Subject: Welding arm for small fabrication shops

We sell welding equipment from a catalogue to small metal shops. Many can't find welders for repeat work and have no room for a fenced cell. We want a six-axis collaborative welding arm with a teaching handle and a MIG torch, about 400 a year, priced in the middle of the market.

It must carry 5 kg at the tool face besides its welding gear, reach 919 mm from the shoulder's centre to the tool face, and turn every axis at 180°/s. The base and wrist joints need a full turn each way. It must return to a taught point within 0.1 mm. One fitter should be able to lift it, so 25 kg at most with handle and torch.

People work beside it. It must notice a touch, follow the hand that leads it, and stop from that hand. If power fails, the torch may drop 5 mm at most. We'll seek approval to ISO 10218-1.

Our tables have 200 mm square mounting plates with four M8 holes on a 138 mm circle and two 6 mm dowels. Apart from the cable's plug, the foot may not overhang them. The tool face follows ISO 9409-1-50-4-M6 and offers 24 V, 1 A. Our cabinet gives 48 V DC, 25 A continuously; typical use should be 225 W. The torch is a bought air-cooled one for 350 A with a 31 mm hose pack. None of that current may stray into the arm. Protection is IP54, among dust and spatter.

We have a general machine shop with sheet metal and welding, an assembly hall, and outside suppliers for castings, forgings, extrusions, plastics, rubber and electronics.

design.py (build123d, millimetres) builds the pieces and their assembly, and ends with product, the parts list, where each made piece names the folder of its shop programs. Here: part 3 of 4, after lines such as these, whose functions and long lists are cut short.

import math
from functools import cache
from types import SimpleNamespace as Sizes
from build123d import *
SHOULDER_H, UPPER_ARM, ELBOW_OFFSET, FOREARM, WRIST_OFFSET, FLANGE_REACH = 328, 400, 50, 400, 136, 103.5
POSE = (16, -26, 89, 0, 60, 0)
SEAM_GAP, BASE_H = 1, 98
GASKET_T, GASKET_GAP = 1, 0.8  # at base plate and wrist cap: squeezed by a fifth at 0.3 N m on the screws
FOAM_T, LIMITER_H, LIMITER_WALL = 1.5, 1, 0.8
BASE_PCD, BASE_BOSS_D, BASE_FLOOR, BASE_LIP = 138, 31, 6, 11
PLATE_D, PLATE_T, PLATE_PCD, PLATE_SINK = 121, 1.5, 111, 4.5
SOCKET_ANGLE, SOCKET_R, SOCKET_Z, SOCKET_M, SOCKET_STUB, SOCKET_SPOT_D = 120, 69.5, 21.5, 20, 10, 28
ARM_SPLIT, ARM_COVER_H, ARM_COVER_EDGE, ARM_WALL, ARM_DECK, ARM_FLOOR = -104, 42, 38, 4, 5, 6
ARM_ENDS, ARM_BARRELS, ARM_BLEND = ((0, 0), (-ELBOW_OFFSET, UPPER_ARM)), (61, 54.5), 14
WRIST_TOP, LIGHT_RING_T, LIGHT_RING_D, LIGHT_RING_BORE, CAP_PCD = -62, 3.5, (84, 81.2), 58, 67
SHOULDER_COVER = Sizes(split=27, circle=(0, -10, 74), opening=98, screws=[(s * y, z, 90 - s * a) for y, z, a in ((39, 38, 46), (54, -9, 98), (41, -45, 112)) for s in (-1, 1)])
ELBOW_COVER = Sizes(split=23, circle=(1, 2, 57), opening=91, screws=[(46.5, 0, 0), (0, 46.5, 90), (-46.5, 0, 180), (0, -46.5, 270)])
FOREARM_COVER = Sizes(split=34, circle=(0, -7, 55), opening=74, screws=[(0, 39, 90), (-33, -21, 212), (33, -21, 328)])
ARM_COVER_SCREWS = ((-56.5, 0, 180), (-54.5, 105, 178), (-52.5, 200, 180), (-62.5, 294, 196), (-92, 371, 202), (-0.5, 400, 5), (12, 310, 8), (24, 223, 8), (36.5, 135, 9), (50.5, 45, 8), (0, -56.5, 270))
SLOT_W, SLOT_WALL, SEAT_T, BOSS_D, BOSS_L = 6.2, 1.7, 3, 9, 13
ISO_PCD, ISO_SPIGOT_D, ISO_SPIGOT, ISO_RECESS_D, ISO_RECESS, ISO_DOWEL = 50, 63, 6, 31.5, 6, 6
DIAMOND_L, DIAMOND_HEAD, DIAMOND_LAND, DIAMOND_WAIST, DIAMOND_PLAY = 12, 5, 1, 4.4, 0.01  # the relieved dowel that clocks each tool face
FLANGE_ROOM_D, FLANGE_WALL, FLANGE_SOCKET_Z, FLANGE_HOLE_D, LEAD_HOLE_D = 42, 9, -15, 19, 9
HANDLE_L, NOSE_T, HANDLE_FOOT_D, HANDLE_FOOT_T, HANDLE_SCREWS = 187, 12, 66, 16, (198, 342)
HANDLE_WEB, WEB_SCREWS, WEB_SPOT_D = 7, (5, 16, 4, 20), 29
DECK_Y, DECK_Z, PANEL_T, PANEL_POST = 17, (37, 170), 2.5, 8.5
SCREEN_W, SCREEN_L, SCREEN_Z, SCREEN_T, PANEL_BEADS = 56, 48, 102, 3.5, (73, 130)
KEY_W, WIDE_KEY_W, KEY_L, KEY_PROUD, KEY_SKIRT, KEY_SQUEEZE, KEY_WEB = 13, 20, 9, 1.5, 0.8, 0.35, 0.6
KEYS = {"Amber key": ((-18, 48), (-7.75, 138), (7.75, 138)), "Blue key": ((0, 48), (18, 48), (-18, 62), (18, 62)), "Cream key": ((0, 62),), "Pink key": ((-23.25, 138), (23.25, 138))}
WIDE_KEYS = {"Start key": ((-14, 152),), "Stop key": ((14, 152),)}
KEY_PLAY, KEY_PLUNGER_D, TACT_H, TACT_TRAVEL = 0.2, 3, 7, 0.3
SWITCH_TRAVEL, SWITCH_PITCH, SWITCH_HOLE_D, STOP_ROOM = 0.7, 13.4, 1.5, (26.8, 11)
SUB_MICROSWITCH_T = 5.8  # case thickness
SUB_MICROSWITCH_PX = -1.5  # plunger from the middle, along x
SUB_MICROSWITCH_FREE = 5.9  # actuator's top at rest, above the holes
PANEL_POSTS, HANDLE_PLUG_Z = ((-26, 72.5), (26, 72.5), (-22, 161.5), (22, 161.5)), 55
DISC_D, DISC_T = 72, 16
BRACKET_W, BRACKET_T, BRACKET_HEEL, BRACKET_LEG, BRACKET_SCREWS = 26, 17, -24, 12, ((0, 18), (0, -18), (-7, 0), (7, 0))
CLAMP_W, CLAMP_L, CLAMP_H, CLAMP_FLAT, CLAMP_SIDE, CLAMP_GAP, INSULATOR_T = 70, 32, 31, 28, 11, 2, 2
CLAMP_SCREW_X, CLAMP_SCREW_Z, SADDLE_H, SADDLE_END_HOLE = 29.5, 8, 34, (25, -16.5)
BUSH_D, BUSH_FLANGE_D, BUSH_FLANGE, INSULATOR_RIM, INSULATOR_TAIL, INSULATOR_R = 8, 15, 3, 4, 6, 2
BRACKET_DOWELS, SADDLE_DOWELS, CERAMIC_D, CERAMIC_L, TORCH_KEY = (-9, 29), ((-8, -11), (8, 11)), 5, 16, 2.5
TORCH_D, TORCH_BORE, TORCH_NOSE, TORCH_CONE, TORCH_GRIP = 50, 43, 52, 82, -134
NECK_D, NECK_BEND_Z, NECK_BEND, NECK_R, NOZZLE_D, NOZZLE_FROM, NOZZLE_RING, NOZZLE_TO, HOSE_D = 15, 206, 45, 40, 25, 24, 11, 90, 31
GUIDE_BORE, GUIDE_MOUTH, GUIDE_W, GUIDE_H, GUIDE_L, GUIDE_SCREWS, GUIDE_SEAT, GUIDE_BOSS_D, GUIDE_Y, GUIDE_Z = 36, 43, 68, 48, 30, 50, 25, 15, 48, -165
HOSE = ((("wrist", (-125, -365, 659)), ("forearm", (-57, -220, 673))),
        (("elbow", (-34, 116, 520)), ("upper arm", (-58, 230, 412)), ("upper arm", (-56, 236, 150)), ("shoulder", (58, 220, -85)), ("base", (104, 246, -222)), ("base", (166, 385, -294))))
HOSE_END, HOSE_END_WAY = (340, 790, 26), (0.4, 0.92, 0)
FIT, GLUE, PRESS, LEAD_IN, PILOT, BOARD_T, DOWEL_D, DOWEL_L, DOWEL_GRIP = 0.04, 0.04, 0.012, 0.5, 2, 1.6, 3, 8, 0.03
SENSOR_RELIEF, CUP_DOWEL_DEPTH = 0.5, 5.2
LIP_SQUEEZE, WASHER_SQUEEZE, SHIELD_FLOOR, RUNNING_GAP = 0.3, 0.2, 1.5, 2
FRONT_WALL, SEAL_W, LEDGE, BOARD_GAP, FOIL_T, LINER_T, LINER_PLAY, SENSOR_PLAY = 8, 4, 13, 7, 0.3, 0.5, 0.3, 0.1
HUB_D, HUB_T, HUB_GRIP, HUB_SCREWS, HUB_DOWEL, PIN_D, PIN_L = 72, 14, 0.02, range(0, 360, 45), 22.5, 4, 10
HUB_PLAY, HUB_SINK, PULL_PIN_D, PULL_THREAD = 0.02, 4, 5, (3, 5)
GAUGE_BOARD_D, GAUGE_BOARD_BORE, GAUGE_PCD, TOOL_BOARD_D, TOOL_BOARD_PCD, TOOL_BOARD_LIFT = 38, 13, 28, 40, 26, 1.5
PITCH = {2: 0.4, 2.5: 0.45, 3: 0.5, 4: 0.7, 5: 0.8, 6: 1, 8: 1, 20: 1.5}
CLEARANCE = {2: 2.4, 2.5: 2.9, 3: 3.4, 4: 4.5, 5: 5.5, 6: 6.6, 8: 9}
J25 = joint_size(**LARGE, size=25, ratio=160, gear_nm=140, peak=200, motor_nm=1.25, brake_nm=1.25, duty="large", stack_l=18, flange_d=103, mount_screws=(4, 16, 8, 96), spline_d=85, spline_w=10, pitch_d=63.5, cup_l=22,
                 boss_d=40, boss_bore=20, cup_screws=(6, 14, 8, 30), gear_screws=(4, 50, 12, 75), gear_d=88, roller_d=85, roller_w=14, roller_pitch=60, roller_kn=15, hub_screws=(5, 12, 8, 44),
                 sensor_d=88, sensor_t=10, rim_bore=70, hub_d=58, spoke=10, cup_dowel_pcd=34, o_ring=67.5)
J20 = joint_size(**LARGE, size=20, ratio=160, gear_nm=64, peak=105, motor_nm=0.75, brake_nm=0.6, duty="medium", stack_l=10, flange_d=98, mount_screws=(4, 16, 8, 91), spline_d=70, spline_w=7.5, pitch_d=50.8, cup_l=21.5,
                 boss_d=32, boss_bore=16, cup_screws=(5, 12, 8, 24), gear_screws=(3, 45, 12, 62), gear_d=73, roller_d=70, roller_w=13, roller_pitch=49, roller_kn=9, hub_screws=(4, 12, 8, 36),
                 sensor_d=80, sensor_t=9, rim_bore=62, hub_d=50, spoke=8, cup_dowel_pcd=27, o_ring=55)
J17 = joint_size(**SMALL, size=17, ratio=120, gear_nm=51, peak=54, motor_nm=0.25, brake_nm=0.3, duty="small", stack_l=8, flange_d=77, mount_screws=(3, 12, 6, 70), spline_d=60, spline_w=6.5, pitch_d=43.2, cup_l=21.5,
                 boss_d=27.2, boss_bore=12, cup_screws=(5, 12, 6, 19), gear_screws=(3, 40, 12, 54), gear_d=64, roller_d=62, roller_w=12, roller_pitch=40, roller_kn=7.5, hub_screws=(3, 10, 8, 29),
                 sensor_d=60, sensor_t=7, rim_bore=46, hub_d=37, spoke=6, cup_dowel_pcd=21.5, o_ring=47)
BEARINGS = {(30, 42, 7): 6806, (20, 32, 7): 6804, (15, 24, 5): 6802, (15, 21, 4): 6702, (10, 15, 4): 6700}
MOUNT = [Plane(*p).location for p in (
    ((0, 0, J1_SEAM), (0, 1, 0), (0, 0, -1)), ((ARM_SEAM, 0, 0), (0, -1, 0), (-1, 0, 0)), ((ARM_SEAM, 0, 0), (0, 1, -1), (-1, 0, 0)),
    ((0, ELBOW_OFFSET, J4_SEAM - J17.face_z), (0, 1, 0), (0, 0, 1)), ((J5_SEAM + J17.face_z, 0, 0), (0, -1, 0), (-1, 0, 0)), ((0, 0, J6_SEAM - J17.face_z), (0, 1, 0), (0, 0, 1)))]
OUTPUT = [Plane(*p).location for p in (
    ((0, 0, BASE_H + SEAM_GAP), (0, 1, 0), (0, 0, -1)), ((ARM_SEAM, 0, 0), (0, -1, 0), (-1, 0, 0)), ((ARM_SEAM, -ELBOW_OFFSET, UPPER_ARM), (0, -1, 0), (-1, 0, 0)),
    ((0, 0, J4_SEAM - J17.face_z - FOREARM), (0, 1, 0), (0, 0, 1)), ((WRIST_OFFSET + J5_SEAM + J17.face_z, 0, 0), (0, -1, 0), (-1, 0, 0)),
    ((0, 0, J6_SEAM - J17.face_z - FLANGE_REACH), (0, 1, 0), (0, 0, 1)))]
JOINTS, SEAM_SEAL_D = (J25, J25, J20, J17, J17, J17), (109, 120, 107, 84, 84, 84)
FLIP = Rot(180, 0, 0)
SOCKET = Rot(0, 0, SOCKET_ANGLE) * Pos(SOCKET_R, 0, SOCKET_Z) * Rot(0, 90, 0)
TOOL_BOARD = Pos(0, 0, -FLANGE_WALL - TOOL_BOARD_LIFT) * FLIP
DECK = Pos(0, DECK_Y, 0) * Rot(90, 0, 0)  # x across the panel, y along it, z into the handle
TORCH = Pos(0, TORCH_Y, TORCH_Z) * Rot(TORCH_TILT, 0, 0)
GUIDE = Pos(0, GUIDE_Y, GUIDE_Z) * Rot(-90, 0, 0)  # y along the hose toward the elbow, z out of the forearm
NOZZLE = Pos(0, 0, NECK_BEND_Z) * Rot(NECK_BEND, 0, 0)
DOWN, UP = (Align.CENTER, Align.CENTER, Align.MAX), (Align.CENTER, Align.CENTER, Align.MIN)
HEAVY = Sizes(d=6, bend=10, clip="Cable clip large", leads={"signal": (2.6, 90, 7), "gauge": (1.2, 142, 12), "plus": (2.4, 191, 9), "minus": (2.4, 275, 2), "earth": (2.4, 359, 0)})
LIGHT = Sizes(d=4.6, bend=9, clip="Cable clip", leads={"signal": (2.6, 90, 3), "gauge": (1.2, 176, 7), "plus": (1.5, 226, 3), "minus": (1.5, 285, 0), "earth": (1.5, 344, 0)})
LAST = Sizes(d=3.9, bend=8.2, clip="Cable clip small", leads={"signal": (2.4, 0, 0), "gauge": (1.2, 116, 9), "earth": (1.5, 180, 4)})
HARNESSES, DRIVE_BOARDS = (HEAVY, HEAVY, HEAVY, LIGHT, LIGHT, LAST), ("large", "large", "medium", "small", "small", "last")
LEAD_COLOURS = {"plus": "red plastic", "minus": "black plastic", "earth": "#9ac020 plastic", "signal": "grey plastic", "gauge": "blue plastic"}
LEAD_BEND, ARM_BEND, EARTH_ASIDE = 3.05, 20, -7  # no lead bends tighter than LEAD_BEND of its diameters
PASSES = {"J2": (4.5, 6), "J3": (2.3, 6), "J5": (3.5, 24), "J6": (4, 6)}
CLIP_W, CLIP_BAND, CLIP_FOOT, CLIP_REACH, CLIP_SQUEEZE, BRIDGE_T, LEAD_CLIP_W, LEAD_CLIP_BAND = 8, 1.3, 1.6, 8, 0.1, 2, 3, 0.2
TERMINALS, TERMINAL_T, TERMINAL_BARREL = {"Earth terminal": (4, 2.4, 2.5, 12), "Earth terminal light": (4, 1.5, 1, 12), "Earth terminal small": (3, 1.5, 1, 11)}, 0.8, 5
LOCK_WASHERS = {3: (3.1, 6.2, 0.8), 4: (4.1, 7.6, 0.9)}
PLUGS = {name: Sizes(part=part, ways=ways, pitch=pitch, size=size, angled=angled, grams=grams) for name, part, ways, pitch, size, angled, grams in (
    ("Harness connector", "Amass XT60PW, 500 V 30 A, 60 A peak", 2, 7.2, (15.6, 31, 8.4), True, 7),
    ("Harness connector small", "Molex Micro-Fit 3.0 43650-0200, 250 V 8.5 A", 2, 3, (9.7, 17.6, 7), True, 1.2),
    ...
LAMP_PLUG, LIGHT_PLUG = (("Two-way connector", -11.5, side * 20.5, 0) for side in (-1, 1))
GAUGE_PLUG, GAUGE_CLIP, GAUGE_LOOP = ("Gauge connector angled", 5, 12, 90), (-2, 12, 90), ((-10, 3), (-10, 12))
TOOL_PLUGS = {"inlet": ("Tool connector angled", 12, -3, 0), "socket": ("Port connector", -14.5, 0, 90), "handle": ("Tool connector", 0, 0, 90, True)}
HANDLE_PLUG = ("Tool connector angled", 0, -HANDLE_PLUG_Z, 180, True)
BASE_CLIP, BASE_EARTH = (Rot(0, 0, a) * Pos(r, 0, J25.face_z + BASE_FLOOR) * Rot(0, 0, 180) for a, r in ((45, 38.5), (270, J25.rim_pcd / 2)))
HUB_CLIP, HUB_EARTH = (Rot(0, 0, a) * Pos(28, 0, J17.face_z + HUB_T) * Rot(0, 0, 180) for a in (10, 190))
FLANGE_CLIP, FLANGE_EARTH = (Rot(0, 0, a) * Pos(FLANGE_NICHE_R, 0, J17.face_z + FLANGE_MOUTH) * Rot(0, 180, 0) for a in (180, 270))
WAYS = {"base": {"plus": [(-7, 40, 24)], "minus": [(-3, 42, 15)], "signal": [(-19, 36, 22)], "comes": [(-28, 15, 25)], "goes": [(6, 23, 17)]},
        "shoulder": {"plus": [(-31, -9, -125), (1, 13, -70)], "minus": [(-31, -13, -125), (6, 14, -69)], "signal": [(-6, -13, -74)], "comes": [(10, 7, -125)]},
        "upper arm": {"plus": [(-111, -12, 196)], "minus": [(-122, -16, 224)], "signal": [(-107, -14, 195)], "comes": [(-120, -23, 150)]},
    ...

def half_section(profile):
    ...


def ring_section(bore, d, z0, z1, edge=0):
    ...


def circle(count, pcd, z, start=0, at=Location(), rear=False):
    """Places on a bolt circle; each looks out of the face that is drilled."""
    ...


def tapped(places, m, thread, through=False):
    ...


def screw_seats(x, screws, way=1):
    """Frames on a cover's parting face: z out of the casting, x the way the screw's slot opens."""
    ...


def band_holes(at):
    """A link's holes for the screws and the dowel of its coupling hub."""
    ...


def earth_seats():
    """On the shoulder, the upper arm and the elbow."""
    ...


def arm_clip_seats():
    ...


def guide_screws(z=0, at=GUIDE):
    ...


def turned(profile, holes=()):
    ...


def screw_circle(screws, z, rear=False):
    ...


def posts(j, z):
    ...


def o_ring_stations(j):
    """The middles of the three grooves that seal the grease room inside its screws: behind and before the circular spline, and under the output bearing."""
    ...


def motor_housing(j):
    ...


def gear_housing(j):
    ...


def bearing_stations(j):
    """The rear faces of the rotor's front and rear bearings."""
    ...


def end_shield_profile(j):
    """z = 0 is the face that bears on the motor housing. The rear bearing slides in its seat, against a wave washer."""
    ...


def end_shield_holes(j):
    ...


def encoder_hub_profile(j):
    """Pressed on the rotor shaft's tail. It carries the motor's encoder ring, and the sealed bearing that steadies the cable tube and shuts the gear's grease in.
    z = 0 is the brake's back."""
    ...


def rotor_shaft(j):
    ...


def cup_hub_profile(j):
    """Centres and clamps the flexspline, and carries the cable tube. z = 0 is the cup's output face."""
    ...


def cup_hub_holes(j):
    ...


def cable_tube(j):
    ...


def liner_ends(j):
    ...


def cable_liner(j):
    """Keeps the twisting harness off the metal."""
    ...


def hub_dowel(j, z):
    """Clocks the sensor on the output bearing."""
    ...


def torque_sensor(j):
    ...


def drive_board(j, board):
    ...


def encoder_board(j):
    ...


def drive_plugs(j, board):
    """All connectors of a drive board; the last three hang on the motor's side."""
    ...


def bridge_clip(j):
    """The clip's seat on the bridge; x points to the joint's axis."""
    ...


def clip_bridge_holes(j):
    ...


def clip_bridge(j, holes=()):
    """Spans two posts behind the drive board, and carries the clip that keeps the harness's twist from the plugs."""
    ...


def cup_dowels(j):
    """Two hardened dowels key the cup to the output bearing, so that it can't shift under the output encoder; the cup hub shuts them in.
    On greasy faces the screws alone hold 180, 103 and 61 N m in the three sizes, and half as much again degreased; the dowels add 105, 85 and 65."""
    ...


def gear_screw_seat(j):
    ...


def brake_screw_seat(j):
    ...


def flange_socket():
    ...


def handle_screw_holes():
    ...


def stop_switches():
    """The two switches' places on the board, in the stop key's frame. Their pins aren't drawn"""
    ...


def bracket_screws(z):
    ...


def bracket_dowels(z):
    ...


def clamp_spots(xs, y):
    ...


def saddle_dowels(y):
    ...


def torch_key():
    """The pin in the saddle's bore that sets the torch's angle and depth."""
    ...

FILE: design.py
def button_screw(m, length):
    """ISO 7380."""
    return keyed([(0, -length), (m, -length, 0.12 * m), (m, 0), (1.9 * m, 0), (1.9 * m, 0.08 * m), (1.5 * m, 0.33 * m), (0.8 * m, 0.55 * m), (0, 0.55 * m)], m / 2 + 0.5, 0.55 * m, 0.33 * m)


def keyed(profile, across, top, depth):
    with BuildPart() as screw:
        revolve(half_section(profile), Axis.Z)
        with BuildSketch(Plane.XY.offset(top)):
            RegularPolygon(across / 2, 6, major_radius=False)
        extrude(amount=-depth, mode=Mode.SUBTRACT)
    return screw.part


def make_tapping_screw():
    return keyed([(0, -6.5), (0.4, -6.5), (2.2, -4.7), (2.2, 0), (4.2, 0), (4.2, 1.1), (2.8, 1.8), (0, 1.8)], 1.5, 1.8, 1)


def dowel(d, length):
    return turned([(0, 0), (d, 0, d / 10), (d, length, d / 10), (0, length)])


def make_diamond_dowel():
    """Its head bears on two lands only: it clocks a tool face, and leaves the centring to the spigot."""
    head = ISO_DOWEL - DIAMOND_PLAY
    with BuildPart() as pin:
        add(turned([(0, 0), (head, 0, LEAD_IN), (head, DIAMOND_HEAD), (ISO_DOWEL, DIAMOND_HEAD), (ISO_DOWEL, DIAMOND_L, LEAD_IN), (0, DIAMOND_L)]))
        with BuildSketch():
            Polygon((DIAMOND_WAIST / 2, 0), (DIAMOND_LAND / 2, -ISO_DOWEL / 2), (ISO_DOWEL, -ISO_DOWEL / 2), (ISO_DOWEL, ISO_DOWEL / 2), (DIAMOND_LAND / 2, ISO_DOWEL / 2), align=None)
            mirror(about=Plane.YZ)
        extrude(amount=DIAMOND_HEAD, mode=Mode.SUBTRACT)
    return pin.part


def make_pull_dowel():
    """ISO 8735: a screw in its tapped end draws it out."""
    return turned([(0, 0), (PULL_PIN_D, 0, LEAD_IN), (PULL_PIN_D, PIN_L, 0.2), (0, PIN_L)], [tapped([Pos(0, 0, PIN_L)], *PULL_THREAD)])


def standoff_sizes(j, long):
    """Thread, length, stud and depth of the tapped end."""
    return (j.post, j.shield_z - j.encoder_z, j.shield_t + 2 * j.post, 6) if long else (j.post, BOARD_GAP, 5, 5)


def standoff(m, length, stud, thread):
    with BuildPart() as post:
        with BuildSketch():
            RegularPolygon(m, 6, major_radius=False, rotation=30)
        extrude(amount=length)
        Cylinder(m / 2, stud, align=DOWN)
        with Locations((0, 0, length)):
            Cylinder(m / 2, thread, align=DOWN, mode=Mode.SUBTRACT)
    return post.part


def connector(kind):
    """A keyed plug in its socket, drawn as their outline"""
    length, width, height = PLUGS[kind].size
    with BuildPart() as pair:
        if PLUGS[kind].angled:
            with Locations((0, -0.2 * width)):
                Box(length, 0.6 * width, height, align=UP)
            with Locations((0, 0, height / 2)):
                Box(length - 0.6, width, height - 0.6)
        else:
            Box(length, width, 0.7 * height, align=UP)
            Box(length - 0.6, width - 0.6, height, align=UP)
    return pair.part


def plug_place(kind, x, y, angle, under=False):
    return Pos(x, y, 0 if under else BOARD_T) * Rot(180 * under, 0, angle)


def plug_mouth(plug, lead=None):
    """Where a lead leaves its plug, in the board's frame; z points out."""
    p = PLUGS[plug[0]]
    (_, width, height), along = p.size, {"plus": p.pitch / 2, "minus": -p.pitch / 2}.get(lead, 0)
    return plug_place(*plug) * (Pos(along, width / 2, height / 2) * Rot(-90, 0, 0) if p.angled else Pos(along, 0, height))


def panel_socket(m, thread, flange, nose, pins):
    """A circular socket that screws into a wall; flange and nose are (diameter, height)."""
    with BuildPart() as socket:
        Cylinder(m / 2, thread, align=DOWN)
        for d, height in (flange, nose):
            Cylinder(d / 2, height, align=UP)
        with Locations((0, 0, nose[1])):
            Cylinder(nose[0] / 2 - 1, 1.5, align=DOWN, mode=Mode.SUBTRACT)
            with PolarLocations(nose[0] / 4, pins):
                Cylinder(m / 18, 6, align=DOWN, mode=Mode.SUBTRACT)
    return socket.part


def make_grommet():
    return turned([(2.5, -8), (LEAD_HOLE_D + 0.3, -8, 0.6), (LEAD_HOLE_D + 0.3, 0), (LEAD_HOLE_D + 1.6, 0), (LEAD_HOLE_D + 1.6, HANDLE_WEB + 1, 1), (2.5, HANDLE_WEB + 1)])


def make_board_spacer():
    return turned([(2.2, 0), (5, 0), (5, TOOL_BOARD_LIFT), (2.2, TOOL_BOARD_LIFT)])


def clip_height(harness):
    return harness.d / 2 + CLIP_BAND


def cable_clip(harness):
    """A P-clip, drawn shut; the bundle runs along y, beside the screw."""
    with BuildPart() as clip:
        with BuildSketch():
            Circle(CLIP_W / 2)
            Rectangle(CLIP_REACH, CLIP_W, align=(Align.MIN, Align.CENTER))
            Circle(CLEARANCE[3] / 2, mode=Mode.SUBTRACT)
        extrude(amount=CLIP_FOOT)
        with Locations(Pos(CLIP_REACH, 0, clip_height(harness)) * Rot(90, 0, 0)):
            Cylinder(clip_height(harness), CLIP_W)
            Cylinder((harness.d - CLIP_SQUEEZE) / 2, CLIP_W, mode=Mode.SUBTRACT)
    return clip.part


def make_lead_clip():
    """A spring clip, soldered to the gauge board; the lead runs along y."""
    r, height = (HEAVY.leads["gauge"][0] - CLIP_SQUEEZE) / 2, PLUGS[GAUGE_PLUG[0]].size[2] / 2
    with BuildPart() as clip:
        with BuildSketch(Plane.XZ):
            Rectangle(2 * r, height, align=(Align.CENTER, Align.MIN))
            with Locations((0, height)):
                Circle(r + LEAD_CLIP_BAND)
                Circle(r, mode=Mode.SUBTRACT)
                Rectangle(r, height, align=(Align.CENTER, Align.MIN), mode=Mode.SUBTRACT)
        extrude(amount=LEAD_CLIP_W / 2, both=True)
    return clip.part


def terminal_mouth(kind):
    _, lead, _, length = TERMINALS[kind]
    return Pos(length, 0, lead / 2 + TERMINAL_T) * Rot(0, 90, 0)


def earth_terminal(kind):
    m, lead, _, length = TERMINALS[kind]
    with BuildPart() as terminal:
        with BuildSketch():
            Circle(m)
            Rectangle(length - TERMINAL_BARREL + 1, lead + TERMINAL_T, align=(Align.MIN, Align.CENTER))
            Circle(m / 2 + 0.15, mode=Mode.SUBTRACT)
        extrude(amount=TERMINAL_T)
        with BuildSketch(terminal_mouth(kind)):
            Circle(lead / 2 + TERMINAL_T)
            Circle(lead / 2, mode=Mode.SUBTRACT)
        extrude(amount=-TERMINAL_BARREL)
    return terminal.part


def lock_washer(m):
    """DIN 127 B, pressed flat."""
    hole, d, thick = LOCK_WASHERS[m]
    with BuildPart() as washer:
        revolve(ring_section(hole, d, 0, thick), Axis.Z)
        Box(d, 0.3, thick, align=(Align.MIN, Align.CENTER, Align.MIN), mode=Mode.SUBTRACT)
    return washer.part

# ================================================================ the made pieces of each joint size
def make_motor_housing_25():
    return motor_housing(J25)


def make_motor_housing_20():
    return motor_housing(J20)


def make_motor_housing_17():
    return motor_housing(J17)


def make_gear_housing_25():
    return gear_housing(J25)


def make_gear_housing_20():
    return gear_housing(J20)


def make_gear_housing_17():
    return gear_housing(J17)


def make_rotor_shaft_25():
    return rotor_shaft(J25)


def make_rotor_shaft_20():
    return rotor_shaft(J20)


def make_rotor_shaft_17():
    return rotor_shaft(J17)


def make_cup_hub_25():
    return turned(cup_hub_profile(J25), cup_hub_holes(J25))


def make_cup_hub_20():
    return turned(cup_hub_profile(J20), cup_hub_holes(J20))


def make_cup_hub_17():
    return turned(cup_hub_profile(J17), cup_hub_holes(J17))


def make_cable_tube_25():
    return cable_tube(J25)


def make_cable_tube_20():
    return cable_tube(J20)


def make_cable_tube_17():
    return cable_tube(J17)


def make_cable_liner_25():
    return cable_liner(J25)


def make_cable_liner_20():
    return cable_liner(J20)


def make_cable_liner_17():
    return cable_liner(J17)


def make_torque_sensor_25():
    return torque_sensor(J25)


def make_torque_sensor_20():
    return torque_sensor(J20)


def make_torque_sensor_17():
    return torque_sensor(J17)


def make_end_shield_large():
    return turned(end_shield_profile(J25), end_shield_holes(J25))


def make_end_shield_small():
    return turned(end_shield_profile(J17), end_shield_holes(J17))


def make_encoder_hub_large():
    return turned(encoder_hub_profile(J25))


def make_encoder_hub_small():
    return turned(encoder_hub_profile(J17))


def make_drive_board_medium():
    return drive_board(J20, "medium")


def make_drive_board_large():
    return drive_board(J25, "large")


def make_drive_board_small():
    return drive_board(J17, "small")


def make_drive_board_last():
    return drive_board(J17, "last")


def make_clip_bridge_large():
    return clip_bridge(J25, clip_bridge_holes(J25))


def make_clip_bridge_small():
    return clip_bridge(J17, clip_bridge_holes(J17))


def make_encoder_board_large():
    return encoder_board(J25)


def make_encoder_board_small():
    return encoder_board(J17)


# ================================================================ placing, joining and order of assembly
LINKS = ("base", "shoulder", "upper arm", "elbow", "forearm", "wrist", "flange")
L1 = Pos(0, 0, SHOULDER_H) * Rot(0, 0, POSE[0])
L2 = L1 * Rot(POSE[1], 0, 0)
L3 = L2 * Pos(0, -ELBOW_OFFSET, UPPER_ARM) * Rot(POSE[2], 0, 0)
L4 = L3 * Pos(0, ELBOW_OFFSET, FOREARM) * Rot(0, 0, POSE[3])
L5 = L4 * Pos(-WRIST_OFFSET, 0, 0) * Rot(POSE[4], 0, 0)
L6 = L5 * Pos(0, 0, FLANGE_REACH) * Rot(0, 0, POSE[5])
HOUSED_IN, DRIVES = (1, 1, 3, 3, 4, 5), (0, 2, 2, 4, 5, 6)  # the link that houses each joint, and the one on its output
FRONT, REAR = (0, 0, 1), (0, 0, -1)
places, bodies, joins, cables = {}, {name: [] for name in LINKS}, [], []


class Frame:
    """A place on a body, from which copies, steps of assembly and cable points are given."""

    def __init__(self, body, at):
        self.body, self.at = body, at

    def __mul__(self, place):
        return Frame(self.body, self.at * place)

    def point(self, p=(0, 0, 0)):
        return [round(v, 4) for v in (self.at * Pos(*p)).position]

    def way(self, v=FRONT):
        return [round(c, 6) for c in ((self.at * Pos(*v)).position - self.at.position).normalized()]

    def put(self, piece, spots=(Location(),)):
        first = len(places.setdefault(piece, []))
        places[piece] += [self.at * spot for spot in spots]
        names = [f"{piece}-{k + 1}" for k in range(first, len(places[piece]))]
        bodies.setdefault(self.body, []).extend(names)
        return names

    def step(self, names, way=FRONT, travel=130):
        return {"put": names, "from": self.way(way), "travel": travel}

    def group(self, name, steps, way=FRONT, travel=150):
        return [{"group": name, "steps": steps}, self.step(["@" + name], way, travel)]

    def end(self, place):
        """The cable point at a mouth, heading along its z."""
        return [[self.body, (self * place).point(), (self * place).way()]]

    def via(self, *corner):
        return self * Pos(*corner)

    def run(self, corners, radius=0, aside=(0, 0, 0)):
        """Cable points along straight runs, with bends of that radius at the corners. A lead that starts aside of its bundle's middle keeps its place round the bends."""
        corners, aside = [Vector(c) for c in corners], Vector(aside)
        ways = [(b - a).normalized() for a, b in zip(corners, corners[1:])]
        spots = [(corners[0] + aside, ways[0])]
        for corner, a, b in zip(corners[1:], ways, ways[1:]):
            spots.append((corner - a * bend_reach(a, b, radius) + aside, a))
            aside -= (a + b) * (aside.dot(b) / (1 + a.dot(b)))
            spots.append((corner + b * bend_reach(a, b, radius) + aside, b))
        return [[self.body, self.point(p), self.way(w)] for p, w in [*spots, (corners[-1] + aside, ways[-1])]]


LINK = [Frame(name, at) for name, at in zip(LINKS, (Location(), L1, L2, L3, L4, L5, L6))]


def join(copies, host, how):
    joins.extend([copy, host[0], how] for copy in copies)
    return copies


def backward(points):
    return [[body, p, [-v for v in way]] for body, p, way in points[::-1]]


def bend_reach(a, b, radius):
    """How far from its corner a bend between two headings begins."""
    return radius * math.tan(math.radians(a.get_angle(b)) / 2)


def between(start, vias, end, radius):
    """Cable points that bend away from one point, pass the corners given, and bend into the next point."""
    (p, a), (q, b), corners = map(Vector, start[1:]), map(Vector, end[1:]), [via.at.position for via in vias]
    first, last = p, q
    for _ in range(60):
        first = p + a * (bend_reach(a, [*corners, last][0] - first, radius) + 0.01)
        last = q - b * (bend_reach(last - [first, *corners][-1], b, radius) + 0.01)
    return Frame(start[0], Location()).run([p, first, *corners, last, q], radius)[2:-2]


def laid(d, *parts):
    """A lead's points along runs; the gaps between these are closed with its least bend, by way of any corners among them."""
    points, vias = parts[0], []
    for part in parts[1:]:
        if isinstance(part, Frame):
            vias.append(part)
        else:
            points, vias = points + between(points[-1], vias, part[0], LEAD_BEND * d) + part, []
    return points


def cable(d, finish, *runs):
    points = [p for run in runs for p in run]
    cables.append({"d": d, "finish": finish, "through": [p for p, q in zip(points, points[1:]) if math.dist(p[1], q[1]) > 0.05] + points[-1:]})


def wire(harness, lead, *parts):
    d = harness.leads[lead][0]
    cable(d, LEAD_COLOURS[lead], laid(d, *parts))


def fit_plugs(frame, board, plugs):
    return [frame.step(join(frame.put(plug[0], [plug_place(*plug)]), board, "solder"), REAR if plug[4:] else FRONT) for plug in plugs]


def fit_clip(frame, harness, seat):
    frame *= seat
    return [frame.step(frame.put(harness.clip), travel=30), frame.step(frame.put("Button screw M3x6", [Pos(0, 0, CLIP_FOOT)]), travel=30)]


def lug_places(stud):
    return [(kind, Rot(0, 0, angle) * Pos(0, 0, k * TERMINAL_T)) for k, (kind, angle) in enumerate(stud.lugs)]


def lug_ends(stud):
    return [stud.frame.end(place * terminal_mouth(kind)) for kind, place in lug_places(stud)]


def earth_studs():
    """Each link's earth screw, with the lug that brings the earth and the one that takes it on.
    The faces under the lugs, the hubs' pilots and the faces from the flange to the handle's body are masked, and stay bare."""
    heavy, light, small = TERMINALS
    seats = OUTPUT[0] * BASE_EARTH, *earth_seats(), OUTPUT[3] * HUB_EARTH, OUTPUT[4] * HUB_EARTH, OUTPUT[5] * FLANGE_EARTH
    lugs = ([(heavy, -55), (heavy, -5)], [(heavy, 216), (heavy, 162)], [(heavy, 105), (heavy, -105)], [(heavy, 180), (light, 233)], *[[(small, -35), (small, 25)]] * 2, [(small, -40)])
    return [Sizes(frame=link * seat, lugs=pair) for link, seat, pair in zip(LINK, seats, lugs)]


def fit_earth(stud):
    frame, m, top = stud.frame, TERMINALS[stud.lugs[0][0]][0], len(stud.lugs) * TERMINAL_T
    stack = [*lug_places(stud), (f"Lock washer M{m}", Pos(0, 0, top)), ("Screw M4x8" if m == 4 else "Screw M3x10", Pos(0, 0, top + LOCK_WASHERS[m][2]))]
    return [frame.step(frame.put(piece, [place]), travel=30) for piece, place in stack]


def fit_joint(k):
    """Places one joint's pieces and leads, and gives the steps that build it on the bench and screw it into its link."""
    j, name, harness = JOINTS[k], f"J{k + 1}", HARNESSES[k]
    host, out = LINK[HOUSED_IN[k]] * MOUNT[k], LINK[DRIVES[k]] * OUTPUT[k]
    fast = Frame(name + " rotor", host.at)
    screws = lambda frame, sizes, z, rear=False: frame.put(f"Screw M{sizes[0]}x{sizes[1]}", screw_circle(sizes, z, rear))
    sized, kind, lift = (lambda piece: f"{piece} {j.size}"), (lambda piece: f"{piece} {j.kind}"), (lambda z: [Pos(0, 0, z)])

    housing, shaft, shield = host.put(sized("Motor housing")), fast.put(sized("Rotor shaft")), host.put(kind("End shield"), lift(j.rear_z))
    front, rear = (host.put(f"Bearing {BEARINGS[b]} outer", lift(z)) + join(fast.put(f"Bearing {BEARINGS[b]} inner", lift(z)), shaft, "press")
                   for b, z in zip((j.front_bearing, j.rear_bearing), bearing_stations(j)))
    join(front[:1], housing, "glue")
    stack, magnets = join(host.put(sized("Stator")), housing, "glue"), join(fast.put(sized("Rotor")), shaft, "glue")
    brake = host.put(f"Brake {j.duty}", lift(j.shield_z)) + join(fast.put(f"Brake disc {j.duty}", lift(j.shield_z)), shaft, "glue")
    tail = join(fast.put(kind("Encoder hub"), lift(j.brake_z)), shaft, "press")
    steps = [{"put": housing}, host.step(stack + host.put(sized("Windings")), REAR),
             *host.group(name + " shaft", [{"put": shaft}, host.step(magnets, REAR), host.step(front), host.step(rear, REAR)], REAR),
             host.step(host.put(kind("Wave washer"), lift(j.shield_z + SHIELD_FLOOR - WASHER_SQUEEZE)), REAR), host.step(shield, REAR),
             host.step(host.put(kind("Long standoff"), posts(j, j.shield_z)), REAR), host.step(join(host.put(kind("Shaft seal")), housing, "press")),
             host.step(brake, REAR), host.step(screws(host, j.brake_screws, j.shield_z + brake_screw_seat(j), True), REAR), host.step(tail, REAR)]

    cam, cup, hub = fast.put(sized("Wave generator")), out.put(sized("Flexspline")), out.put(sized("Cup hub"), lift(j.cup_z))
    race, rings = out.put(sized("Crossed roller inner")), [host.put(sized("O-ring"), lift(z)) for z in o_ring_stations(j)]
    case = [{"put": host.put(sized("Gear housing"))}, host.step(rings[1], REAR), host.step(rings[2])]
    # The cup hub's pilot and the cup screws' heads are set in with anaerobic sealant, which isn't listed
    output = [{"put": host.put(sized("Crossed roller outer")) + race}, out.step(join(out.put("Cup dowel", [p * Pos(0, 0, CUP_DOWEL_DEPTH - DOWEL_L) for p in cup_dowels(j)]), race, "press"), REAR),
              out.step(cup, REAR), out.step(hub, REAR),
              out.step(screws(out, j.cup_screws, j.cup_z - 6, True), REAR), out.step(tube := join(out.put(sized("Cable tube")), hub, "press"), REAR)]
    steady = [name for frame, ring, seat in ((fast, "outer", tail), (out, "inner", tube)) for name in join(frame.put(f"Bearing {BEARINGS[j.tube_bearing]} {ring}", lift(j.steady_z)), seat, "glue")]
    # The long screws are tightened crosswise while the cam turns slowly, so that the set finds its centre.
    steps += [host.step(cam), host.step(screws(fast, j.cam_screws, j.spline_z + j.spline_w - 0.5)), host.step(rings[0]), host.step(host.put(sized("Circular spline"))),
              *host.group(name + " gear housing", case), *host.group(name + " output", output), host.step(screws(host, j.gear_screws, gear_screw_seat(j))),
              host.step(steady, REAR), host.step(join(fast.put(kind("Motor encoder ring"), lift(j.ring_z)), tail, "glue"), REAR)]

    front = out * Rot(0, 0, 180 * (j is J20))  # J3's harness and gauge board face down the upper arm
    sensor, gauge = out.put(sized("Torque sensor")), front * Pos(0, 0, j.gauge_z + FOIL_T)
    gauge_board = gauge.put("Gauge board")
    steps += [out.step(sensor), out.step(join(out.put("Dowel 3x8", hub_dowel(j, j.sensor_z - 3)), sensor, "press")),
              out.step(screws(out, j.hub_screws, j.hub_seat_z)), out.step(join(out.put(sized("Gauge foil"), lift(j.gauge_z)), sensor, "glue")),
              out.step(join(out.put("Dowel 3x8", circle(1, j.rim_pcd, j.face_z + 2.5 - DOWEL_L)), sensor, "press")),
              out.step(join(out.put(sized("Cable liner")), sensor, "glue")),
              *out.group(name + " gauge board", [{"put": gauge_board}, *fit_plugs(gauge, gauge_board, [GAUGE_PLUG, ("Lead clip", *GAUGE_CLIP)])]),
              out.step(gauge.put("Screw M2x5", circle(2, GAUGE_PCD, BOARD_T)))]

    drive, plugs = host * Pos(0, 0, j.drive_z) * FLIP, drive_plugs(j, DRIVE_BOARDS[k])
    board, back, corners = drive.put(f"Drive board {DRIVE_BOARDS[k]}"), drive * Pos(0, 0, BOARD_T), circle(4, j.shield_pcd, 0, -45)
    bridge = back * Pos(0, 0, BOARD_GAP)
    steps += [host.step(host.put(kind("Encoder board"), lift(j.encoder_z - BOARD_T)), REAR), host.step(host.put(kind("Short standoff"), posts(j, j.encoder_z - BOARD_T)), REAR),
              host.step(join(out.put(kind("Output encoder ring"), [Pos(0, 0, j.output_ring_z) * FLIP]), tube, "glue"), REAR),
              *host.group(name + " drive board", [{"put": board}, *fit_plugs(drive, board, plugs.values())], REAR),
              back.step(back.put(kind("Short standoff"), corners[:2])), back.step(bridge.put(kind("Clip bridge"))),
              back.step(back.put(f"Screw M{j.post}x5", [c * Pos(0, 0, BOARD_GAP + BRIDGE_T) for c in corners[:2]] + corners[2:])), *fit_clip(bridge, harness, bridge_clip(j)),
              host.step(join(host.put("Dowel 3x8", circle(1, j.mount_screws[3], -3)), housing, "press"))]

    cable(j.lead_d, "orange silicone", laid(j.lead_d, host.run([(j.lead_r, 0, j.rear_z + 3), (j.lead_r, 0, j.shield_z)]), backward(drive.end(plug_mouth(plugs["motor"])))))
    cable(1.4, "red silicone", host.end(Pos(-j.brake_lead_r, 0, j.brake_z) * FLIP), backward(drive.end(plug_mouth(plugs["brake"]))))
    seal = join(host.put(f"Seam seal {SEAM_SEAL_D[k]}", lift(j.face_z if j is J17 else 0)), [host.body.capitalize() + "-1"], "glue")
    return Sizes(j=j, name=name, host=host, out=out, front=front, gauge=gauge, drive=drive, back=back, plugs=plugs, harness=harness, clip=host.at.inverse() * bridge.at * bridge_clip(j),
                 motor=stack + magnets, gear=cam + cup, mount=[*host.group(name, steps), host.step(screws(host, j.mount_screws, j.flange_t)), host.step(seal)])


def plugged(joint, side, lead):
    return joint.drive.end(plug_mouth(joint.plugs[side + (" signal" if lead == "signal" else " power")], lead))


def free_loop(harness, seat, run_on=0):
    """The bundle's corners from the joint's axis, in half a turn of slack, to the far side of the clip on that seat."""
    axis, wide = math.hypot(seat.position.X, seat.position.Y), 2 * harness.bend
    return [(seat * Pos(x, y, clip_height(harness))).position for x, y in ((axis, 0), (axis, -wide), (CLIP_REACH, -wide), (CLIP_REACH, CLIP_W / 2 + run_on))]


def to_arm_clip(joint, seat, way):
    """The bundle's corners from J2's or J3's axis, in a wide bow under the arm's cover, to the far side of the nearer clip."""
    clip, z = joint.front.at.inverse() * LINK[2].at * seat, joint.j.gauge_z + ARM_BEND
    return [(0, 0, z), (0, ARM_BARRELS[0], z), *((clip * Pos(CLIP_REACH, way * y, clip_height(HEAVY))).position for y in (-ARM_BEND, CLIP_W / 2))]


def out_of_tube(frame, harness, lead, z, corners, bend=0):
    d, angle, _ = harness.leads[lead]
    return frame.run([(0, 0, z), *corners], bend or harness.bend, Vector((harness.d - d) / 2, 0).rotate(Axis.Z, angle))


def to_rear_clip(joint, lead):
    return out_of_tube(joint.host, joint.harness, lead, liner_ends(joint.j)[0], free_loop(joint.harness, joint.clip, joint.harness.leads[lead][2]))


def through_joint(joint, lead, corners, bend=0):
    """A lead from its plug on the drive board, through the rear clip and the cable tube, and along the corners on the driven side. The earth has no plug, and begins at the clip."""
    twisting = backward(to_rear_clip(joint, lead)) + out_of_tube(joint.front, joint.harness, lead, joint.j.gauge_z - 1, corners, bend)
    return twisting if lead == "earth" else laid(joint.harness.leads[lead][0], plugged(joint, "through", lead), twisting)


def past_board(joint, x, nearer=0):
    gap, forward = PASSES[joint.name]
    return joint.back.run([(x, math.sqrt((joint.j.body_d / 2 + gap - nearer) ** 2 - x * x), -z) for z in (5, forward)])


def beside_joint(joint, harness, lead):
    """A lead from the drive board's other plug, round the board's edge and forward beside the joint."""
    start = plugged(joint, "beside", lead)
    return laid(harness.leads[lead][0], start, past_board(joint, (joint.back.at.inverse() * Pos(*start[0][1])).position.X))


def round_tube(joint):
    """The earth's corners over the drive board, from the trunk's side to the rear clip."""
    return [joint.back.via(EARTH_ASIDE, y, BOARD_GAP + BRIDGE_T + clip_height(joint.harness)) for y in (28, -joint.harness.bend - 2)]


def fit_gauge_lead(joint):
    """It shares the harness's rear clip and loop, and has a loop and a clip of its own on the gauge board."""
    gauge, height = joint.gauge, plug_mouth(GAUGE_PLUG).position.Z
    tube = backward(to_rear_clip(joint, "gauge")) + out_of_tube(joint.front, joint.harness, "gauge", joint.j.gauge_z - FOIL_T, [(0, 0, joint.j.face_z)])[:1]
    clipped = gauge.run([(GAUGE_CLIP[0] - LEAD_CLIP_W / 2, GAUGE_CLIP[1], height), plug_mouth(GAUGE_PLUG).position])
    wire(joint.harness, "gauge", joint.drive.end(plug_mouth(joint.plugs["gauge"])), tube, *[gauge.via(x, y, height) for x, y in GAUGE_LOOP], clipped)


def fit_harness(j1, j2, j3, j4, j5, j6):
    # Each joint's leads are clipped on both sides of it, and lie loose between the clips: 200 or more to twist in, with a loop of slack at each end.
    # They are threaded with the joint at home; then their contacts go into the housings and the XT60 plugs are soldered on.
    # J1 and J4 get their leads on the bench; the free ends are plugged under the covers of J2, J3 and J5.
    base, shoulder, arm, elbow, forearm, wrist, flange = LINK
    up_arm, down_arm = ((to_arm_clip(joint, seat, way), ARM_BEND) for joint, seat, way in zip((j2, j3), arm_clip_seats(), (1, -1)))
    in_base, on_hub, in_flange = free_loop(HEAVY, BASE_CLIP), free_loop(LIGHT, HUB_CLIP), free_loop(LAST, FLANGE_CLIP)
    socket = {lead: base.end(place) for lead, place in zip(("minus", "earth", "signal", "plus"), circle(4, 9, -SOCKET_STUB, 0, SOCKET, rear=True))}
    across = lambda link, lead: [link.via(*corner) for corner in WAYS[link.body][lead]]
    for lead in ("plus", "minus", "signal"):
        wire(HEAVY, lead, through_joint(j1, lead, in_base), *across(base, lead), backward(socket[lead]))
        wire(HEAVY, lead, plugged(j1, "beside", lead), *across(shoulder, lead), backward(beside_joint(j2, HEAVY, lead)))
        wire(HEAVY, lead, through_joint(j2, lead, *up_arm), *across(arm, lead), backward(through_joint(j3, lead, *down_arm)))
        wire(LIGHT, lead, beside_joint(j3, LIGHT, lead), *across(elbow, lead), backward(plugged(j4, "beside", lead)))
        wire(LIGHT, lead, through_joint(j4, lead, on_hub), *across(forearm, lead), backward(beside_joint(j5, LIGHT, lead)))
        wire(LIGHT, lead, through_joint(j5, lead, on_hub), *across(wrist, lead), backward(beside_joint(j6, LIGHT, lead)))
    wire(LAST, "signal", through_joint(j6, "signal", in_flange), backward((flange * TOOL_BOARD).end(plug_mouth(TOOL_PLUGS["inlet"]))))

    comes, goes = zip(*[(backward(ends[0]), ends[-1]) for ends in map(lug_ends, earth_studs())])
    wire(HEAVY, "earth", socket["earth"], *across(base, "comes"), comes[0])
    wire(HEAVY, "earth", goes[0], *across(base, "goes"), backward(through_joint(j1, "earth", in_base)), *across(shoulder, "comes"), backward(past_board(j2, 14, 2)), comes[1])
    wire(HEAVY, "earth", goes[1], *round_tube(j2), through_joint(j2, "earth", *up_arm), *across(arm, "comes"), comes[2])
    wire(HEAVY, "earth", goes[2], backward(through_joint(j3, "earth", *down_arm)), *round_tube(j3)[::-1], comes[3])
    wire(LIGHT, "earth", goes[3], past_board(j3, 2.5), *across(elbow, "goes"), through_joint(j4, "earth", on_hub), comes[4])
    wire(LIGHT, "earth", goes[4], *across(forearm, "goes"), backward(past_board(j5, EARTH_ASIDE)), *round_tube(j5), through_joint(j5, "earth", on_hub), comes[5])
    wire(LAST, "earth", goes[5], backward(past_board(j6, EARTH_ASIDE)), *round_tube(j6), through_joint(j6, "earth", in_flange), *across(flange, "comes"), comes[6])
    for joint in (j1, j2, j3, j4, j5, j6):
        fit_gauge_lead(joint)


def fit_cover(link, name, seats):
    frame, raised = link * seats[0], Pos((seats[0] * Pos(0, 0, LIMITER_H)).position - seats[0].position)
    return [frame.step(names, travel=60) for names in (link.put(name + " gasket"), link.put(name + " cover", [raised]), link.put("Screw M3x10", [raised * s * Pos(0, 0, SEAT_T) for s in seats]))]


def link_screws(joint, floor, length):
    return joint.out.step(joint.out.put(f"Screw M{joint.j.link_m}x{length}", circle(8, joint.j.rim_pcd, joint.j.face_z + floor, 22.5)), travel=60)


def radial_screws(frame, piece, holes):
    sunk = (holes.cone_d - 2.24 * holes.cone_d / 2.3) / 2
    return [(frame * spot).step(frame.put(piece, [spot * Pos(0, 0, -sunk)]), travel=20) for spot in holes.places]


def fit_on_hub(joint, link, piece, band, stud):
    """Forearm and wrist slide onto a hub on the sensor, up to their shoulder. Eight radial screws, tightened crosswise, close the play with a third of their 4 kN each;
    the rest holds twice the peak torque by friction. For service the band is slid back, the screws come out, and an M3 screw draws the dowel that clocks the link."""
    out = joint.out
    steps = [out.step(out.put("Coupling hub"), travel=30), link_screws(joint, HUB_T - HUB_SINK, 16), *fit_clip(out, LIGHT, HUB_CLIP), *fit_earth(stud), out.step(casting := link.put(piece), travel=40)]
    screws, pin = band_holes(Location())
    pin = out * pin.places[0]
    steps.append(pin.step(join(pin.put("Pull dowel", [Pos(0, 0, -PIN_L - 0.3)]), casting, "press"), travel=20))
    # The band is a closed ring, 2% small: it waits on the link's neck and is then slid over the screws
    ring = join(out.put(band, [Pos(0, 0, J17.face_z + SEAM_GAP + 0.2)]), casting, "press")
    return [*steps, *radial_screws(out, "Countersunk screw M4x16", screws), {"put": ring, "in_place": "opened"}]


def fit_wrist_cap(j6):
    """The light ring, with its board glued in, lies between two gaskets under the cap."""
    wrist, ring_z = LINK[5], WRIST_TOP - GASKET_GAP
    top = ring_z - LIGHT_RING_T
    lamp = j6.host * Pos(0, 0, top - MOUNT[5].position.Z)
    ring, gasket = wrist.put("Light ring", [Pos(0, 0, ring_z) * Rot(0, 0, -45) * FLIP]), (lambda z: wrist.step(wrist.put("Wrist gasket", [Pos(0, 0, z) * FLIP]), REAR, 30))
    board = join(lamp.put("Light board"), ring, "glue")
    cable(1.4, "red silicone", j6.drive.end(plug_mouth(LAMP_PLUG)), backward(lamp.end(plug_mouth(LIGHT_PLUG))))
    return [gasket(WRIST_TOP), *wrist.group("light", [{"put": ring}, wrist.step(board), *fit_plugs(lamp, board, [LIGHT_PLUG])], REAR), gasket(top), wrist.step(wrist.put("Wrist cap", [Pos(0, 0, -2 * GASKET_GAP) * Rot(0, 0, -45)]), REAR, 30),
            wrist.step(wrist.put("Screw M3x12", circle(4, CAP_PCD, top - GASKET_GAP - SEAT_T, 45, rear=True)), REAR, 30)]


def fit_arm(j1, j2, j3, j4, j5, j6):
    base, shoulder, arm, elbow, forearm, wrist, flange = LINK
    plate = PLATE_SINK - GASKET_GAP - PLATE_T
    board, socket, studs = flange * TOOL_BOARD, flange_socket() * Pos(0, 0, -3), earth_studs()
    tool_board = board.put("Tool board")
    tool = [{"put": flange.put("Tool flange")}, (flange * socket).step(flange.put("Tool socket", [socket])),
            *board.group("tool board", [{"put": tool_board}, *fit_plugs(board, tool_board, TOOL_PLUGS.values()),
                                        board.step(join(board.put("Board spacer", circle(2, TOOL_BOARD_PCD, -TOOL_BOARD_LIFT, 90)), tool_board, "glue"), REAR)]),
            board.step(board.put("Screw M2x6", circle(2, TOOL_BOARD_PCD, BOARD_T, 90))), *fit_clip(j6.out, LAST, FLANGE_CLIP), *fit_earth(studs[6])]
    wire(LAST, "signal", flange.end(socket * Pos(0, 0, -8) * FLIP), backward(board.end(plug_mouth(TOOL_PLUGS["socket"]))))
    return [{"put": base.put("Base")}, (base * SOCKET).step(base.put("Base socket", [SOCKET]), travel=30),
            *base.group("column", [{"put": shoulder.put("Shoulder")}, *j1.mount]), link_screws(j1, BASE_FLOOR, 14), *fit_clip(j1.out, HEAVY, BASE_CLIP), *fit_earth(studs[0]), *j2.mount,
            j2.out.step(arm.put("Upper arm")), link_screws(j2, ARM_FLOOR, 14), *j3.out.group("elbow unit", [{"put": elbow.put("Elbow")}, *j3.mount, *j4.mount], REAR), link_screws(j3, ARM_FLOOR, 14),
            *fit_on_hub(j4, forearm, "Forearm", "Blue band", studs[4]), *j5.mount, *fit_on_hub(j5, wrist, "Wrist", "White band", studs[5]), *j6.mount,
            *flange.group("flange unit", tool), link_screws(j6, HUB_T, 20),
            *[step for seat in arm_clip_seats() for step in fit_clip(arm, HEAVY, seat)], *[step for stud in studs[1:4] for step in fit_earth(stud)],
            base.step(base.put("Base gasket", [Pos(0, 0, PLATE_SINK - GASKET_T)]), REAR, 20),
            base.step(base.put("Base plate", [Pos(0, 0, plate)]), REAR, 20), base.step(base.put("Button screw M3x8", circle(4, PLATE_PCD, plate, 22.5, rear=True)), REAR, 20),
            *fit_cover(arm, "Arm", screw_seats(ARM_SPLIT, ARM_COVER_SCREWS, -1)),
            *[step for link, piece, cover in ((shoulder, "Shoulder", SHOULDER_COVER), (elbow, "Elbow", ELBOW_COVER), (forearm, "Forearm", FOREARM_COVER))
              for step in fit_cover(link, piece, screw_seats(cover.split, cover.screws))],
            *fit_wrist_cap(j6)]


def hanging(start, points, end):
    """Cable points of a free length of hose, each heading midway between its neighbours."""
    spots = [Vector(p) for p in (start, *(LINK[1].point(p) for _, p in points), end)]
    return [[body, LINK[0].point(p), LINK[0].way((b - p).normalized() + (p - a).normalized())] for (body, _), a, p, b in zip(points, spots, spots[1:], spots[2:])]

def fit_tool():
    flange = LINK[6]
    deck, nose, torch, up = flange * DECK, flange * Pos(0, 0, HANDLE_L), flange * TORCH, (0, 1, 0)
    iso_face = lambda frame, mate: [*frame.group(mate[0] + " with its dowel", [{"put": mate}, frame.step(join(frame.put("Dowel 6x12", circle(1, ISO_PCD, -DIAMOND_HEAD, 180)), mate, "press"), REAR)]),
                                    frame.step(frame.put("Screw M6x16", circle(4, ISO_PCD, 7, 45)))]
    body = flange.put("Handle body")
    # The panel is bonded with sealing tape, which peels off for service and isn't drawn
    panel, under = join(deck.put("Handle panel"), body, "glue"), PANEL_POST + BOARD_T
    card, stop = deck * Pos(0, 0, under) * FLIP, deck * Pos(*WIDE_KEYS["Stop key"][0])
    board = card.put("Handle board")
    switches = [card.step(join(stop.put("Stop switch", [place]), board, "solder") + Frame(f"stop plunger {k}", stop.at).put("Stop switch plunger", [place])) for k, place in enumerate(stop_switches(), 1)]
    keypad = [{"put": panel}, deck.step(join(deck.put("Screen", [Pos(0, SCREEN_Z)]), panel, "glue")),
              deck.step([n for piece, spots in {**KEYS, **WIDE_KEYS}.items() for n in deck.put(piece, [Pos(*s) for s in spots])]),
              *deck.group("handle board", [{"put": board}, *fit_plugs(card, board, [HANDLE_PLUG]), *switches]),
              deck.step(deck.put("Tapping screw", [Pos(x, y, under) for x, y in PANEL_POSTS]))]
    lead = flange.run([(TOOL_BOARD * plug_mouth(TOOL_PLUGS["handle"])).position, (0, 0, HANDLE_FOOT_T + HANDLE_WEB + 3)])
    cable(2.5, "grey plastic", laid(2.5, lead, backward(card.end(plug_mouth(HANDLE_PLUG)))))
    cable(0.3, "orange plastic", deck.run([(0, SCREEN_Z + 20, SCREEN_T), (0, SCREEN_Z + 20, PANEL_POST)]))

    gun = [n for piece in ("Torch sleeve", "Torch body", "Torch neck") for n in torch.put(piece)] + [n for piece in ("Nozzle ring", "Gas nozzle", "Contact tip") for n in torch.put(piece, [NOZZLE])]
    plug = LINK[0] * Rot(0, 0, POSE[0]) * Plane(HOSE_END, z_dir=HOSE_END_WAY).location
    guide, tail = LINK[4] * GUIDE, torch * Pos(0, 0, TORCH_GRIP)
    guided = guide.run([(0, -GUIDE_L, GUIDE_H / 2), (0, GUIDE_L, GUIDE_H / 2)])
    cable(HOSE_D, "black rubber", [["flange", tail.point(), tail.way(REAR)]], hanging(tail.point(), HOSE[0], guided[0][1]), guided,
          hanging(guided[-1][1], HOSE[1], plug.point()), [["base", plug.point(), plug.way()]])
    foot, disc, bracket, saddle = flange.put("Handle foot"), nose.put("Adapter disc"), flange.put("Torch bracket"), torch.put("Clamp saddle")
    face = -SADDLE_H - INSULATOR_T
    below = lambda piece, y: torch.step(torch.put(piece, [p * FLIP for p in clamp_spots([0], y)]), (0, -1, 0), 30)
    return [*iso_face(flange, foot), flange.step(join(flange.put("Grommet", [Pos(0, 0, HANDLE_FOOT_T)]) + flange.put("Dowel 4x10", circle(1, ISO_PCD, HANDLE_FOOT_T + 3 - PIN_L)), foot, "press")),
            flange.step(body), flange.step(flange.put("Screw M5x16", screw_circle(WEB_SCREWS, HANDLE_FOOT_T + HANDLE_WEB)), travel=HANDLE_L),
            *radial_screws(flange, "Countersunk screw M4x12", handle_screw_holes()), *deck.group("keypad", keypad, REAR, 50),
            *iso_face(nose, disc), nose.step(join(nose.put("Dowel 4x10", bracket_dowels(DISC_T + 4 - PIN_L)), disc, "press")),
            flange.step(bracket), nose.step(nose.put("Screw M4x20", bracket_screws(DISC_T + BRACKET_T - 5))),
            torch.step(join(torch.put("Ceramic dowel", saddle_dowels(face - CERAMIC_L / 2)), bracket, "glue"), up),
            torch.step(torch.put("Insulator", [Pos(0, -SADDLE_H, 0) * Rot(90, 0, 0)]), up), torch.step(saddle, up),
            below("Insulating bush", face - BRACKET_LEG), below("Button screw M5x25", face - BRACKET_LEG - BUSH_FLANGE),
            torch.step(join(torch.put("Dowel 3x8", [torch_key() * Pos(0, 0, TORCH_KEY - DOWEL_L)]), saddle, "press"), up),
            torch.step(gun, up), torch.step(join(torch.put("Clamp cap"), gun, "clamp"), up), torch.step(torch.put("Screw M4x16", clamp_spots((-CLAMP_SCREW_X, CLAMP_SCREW_X), 8)), up),
            guide.step(guide.put("Hose guide"), travel=60), guide.step(LINK[4].put("Screw M6x35", guide_screws(GUIDE_SEAT)), travel=60), LINK[0].step(plug.put("Hose plug"))]


def key_crowns():
    swing = lambda piece: math.degrees(math.asin((KEY_PLAY + (SWITCH_TRAVEL if piece == "Stop key" else TACT_TRAVEL)) / (KEY_L / 2)))
    far_edge = lambda piece: round(KEY_L / math.cos(math.radians(swing(piece))) - KEY_L / 2 + 0.05, 2)
    return [{"name": f"{piece.lower()} {k + 1}", "of": f"{piece}-{k + 1}", "box": [[-width / 2 - 0.1, -KEY_L / 2 - 0.1, -PANEL_T - KEY_PROUD - 1], [width / 2 + 0.1, far_edge(piece), PANEL_POST - TACT_H]],
             "at": Frame("flange", place).point((0, -KEY_L / 2, 0)), "axis": Frame("flange", place).way((1, 0, 0)), "range": [0, round(swing(piece), 1)]}
            for keys, width in ((KEYS, KEY_W), (WIDE_KEYS, WIDE_KEY_W)) for piece in keys for k, place in enumerate(places[piece])]


def stop_plungers():
    return [{"name": f"stop plunger {k}", "type": "slide", "on": "flange", "moves": f"stop plunger {k}", "at": Frame("flange", place).point((SUB_MICROSWITCH_PX, SUB_MICROSWITCH_FREE, SUB_MICROSWITCH_T / 2)),
             "axis": Frame("flange", place).way((0, -1, 0)), "range": [0, SWITCH_TRAVEL]} for k, place in enumerate(places["Stop switch plunger"], 1)]


def bought(name, material, finish, grams, **more):
    return {"bought": name, "material": material, "finish": finish, "grams": grams, **more}


def thread(male, m, start, end):
    return {"male": male, "d": m, "pitch": PITCH[m], "from": list(start), "to": list(end)}
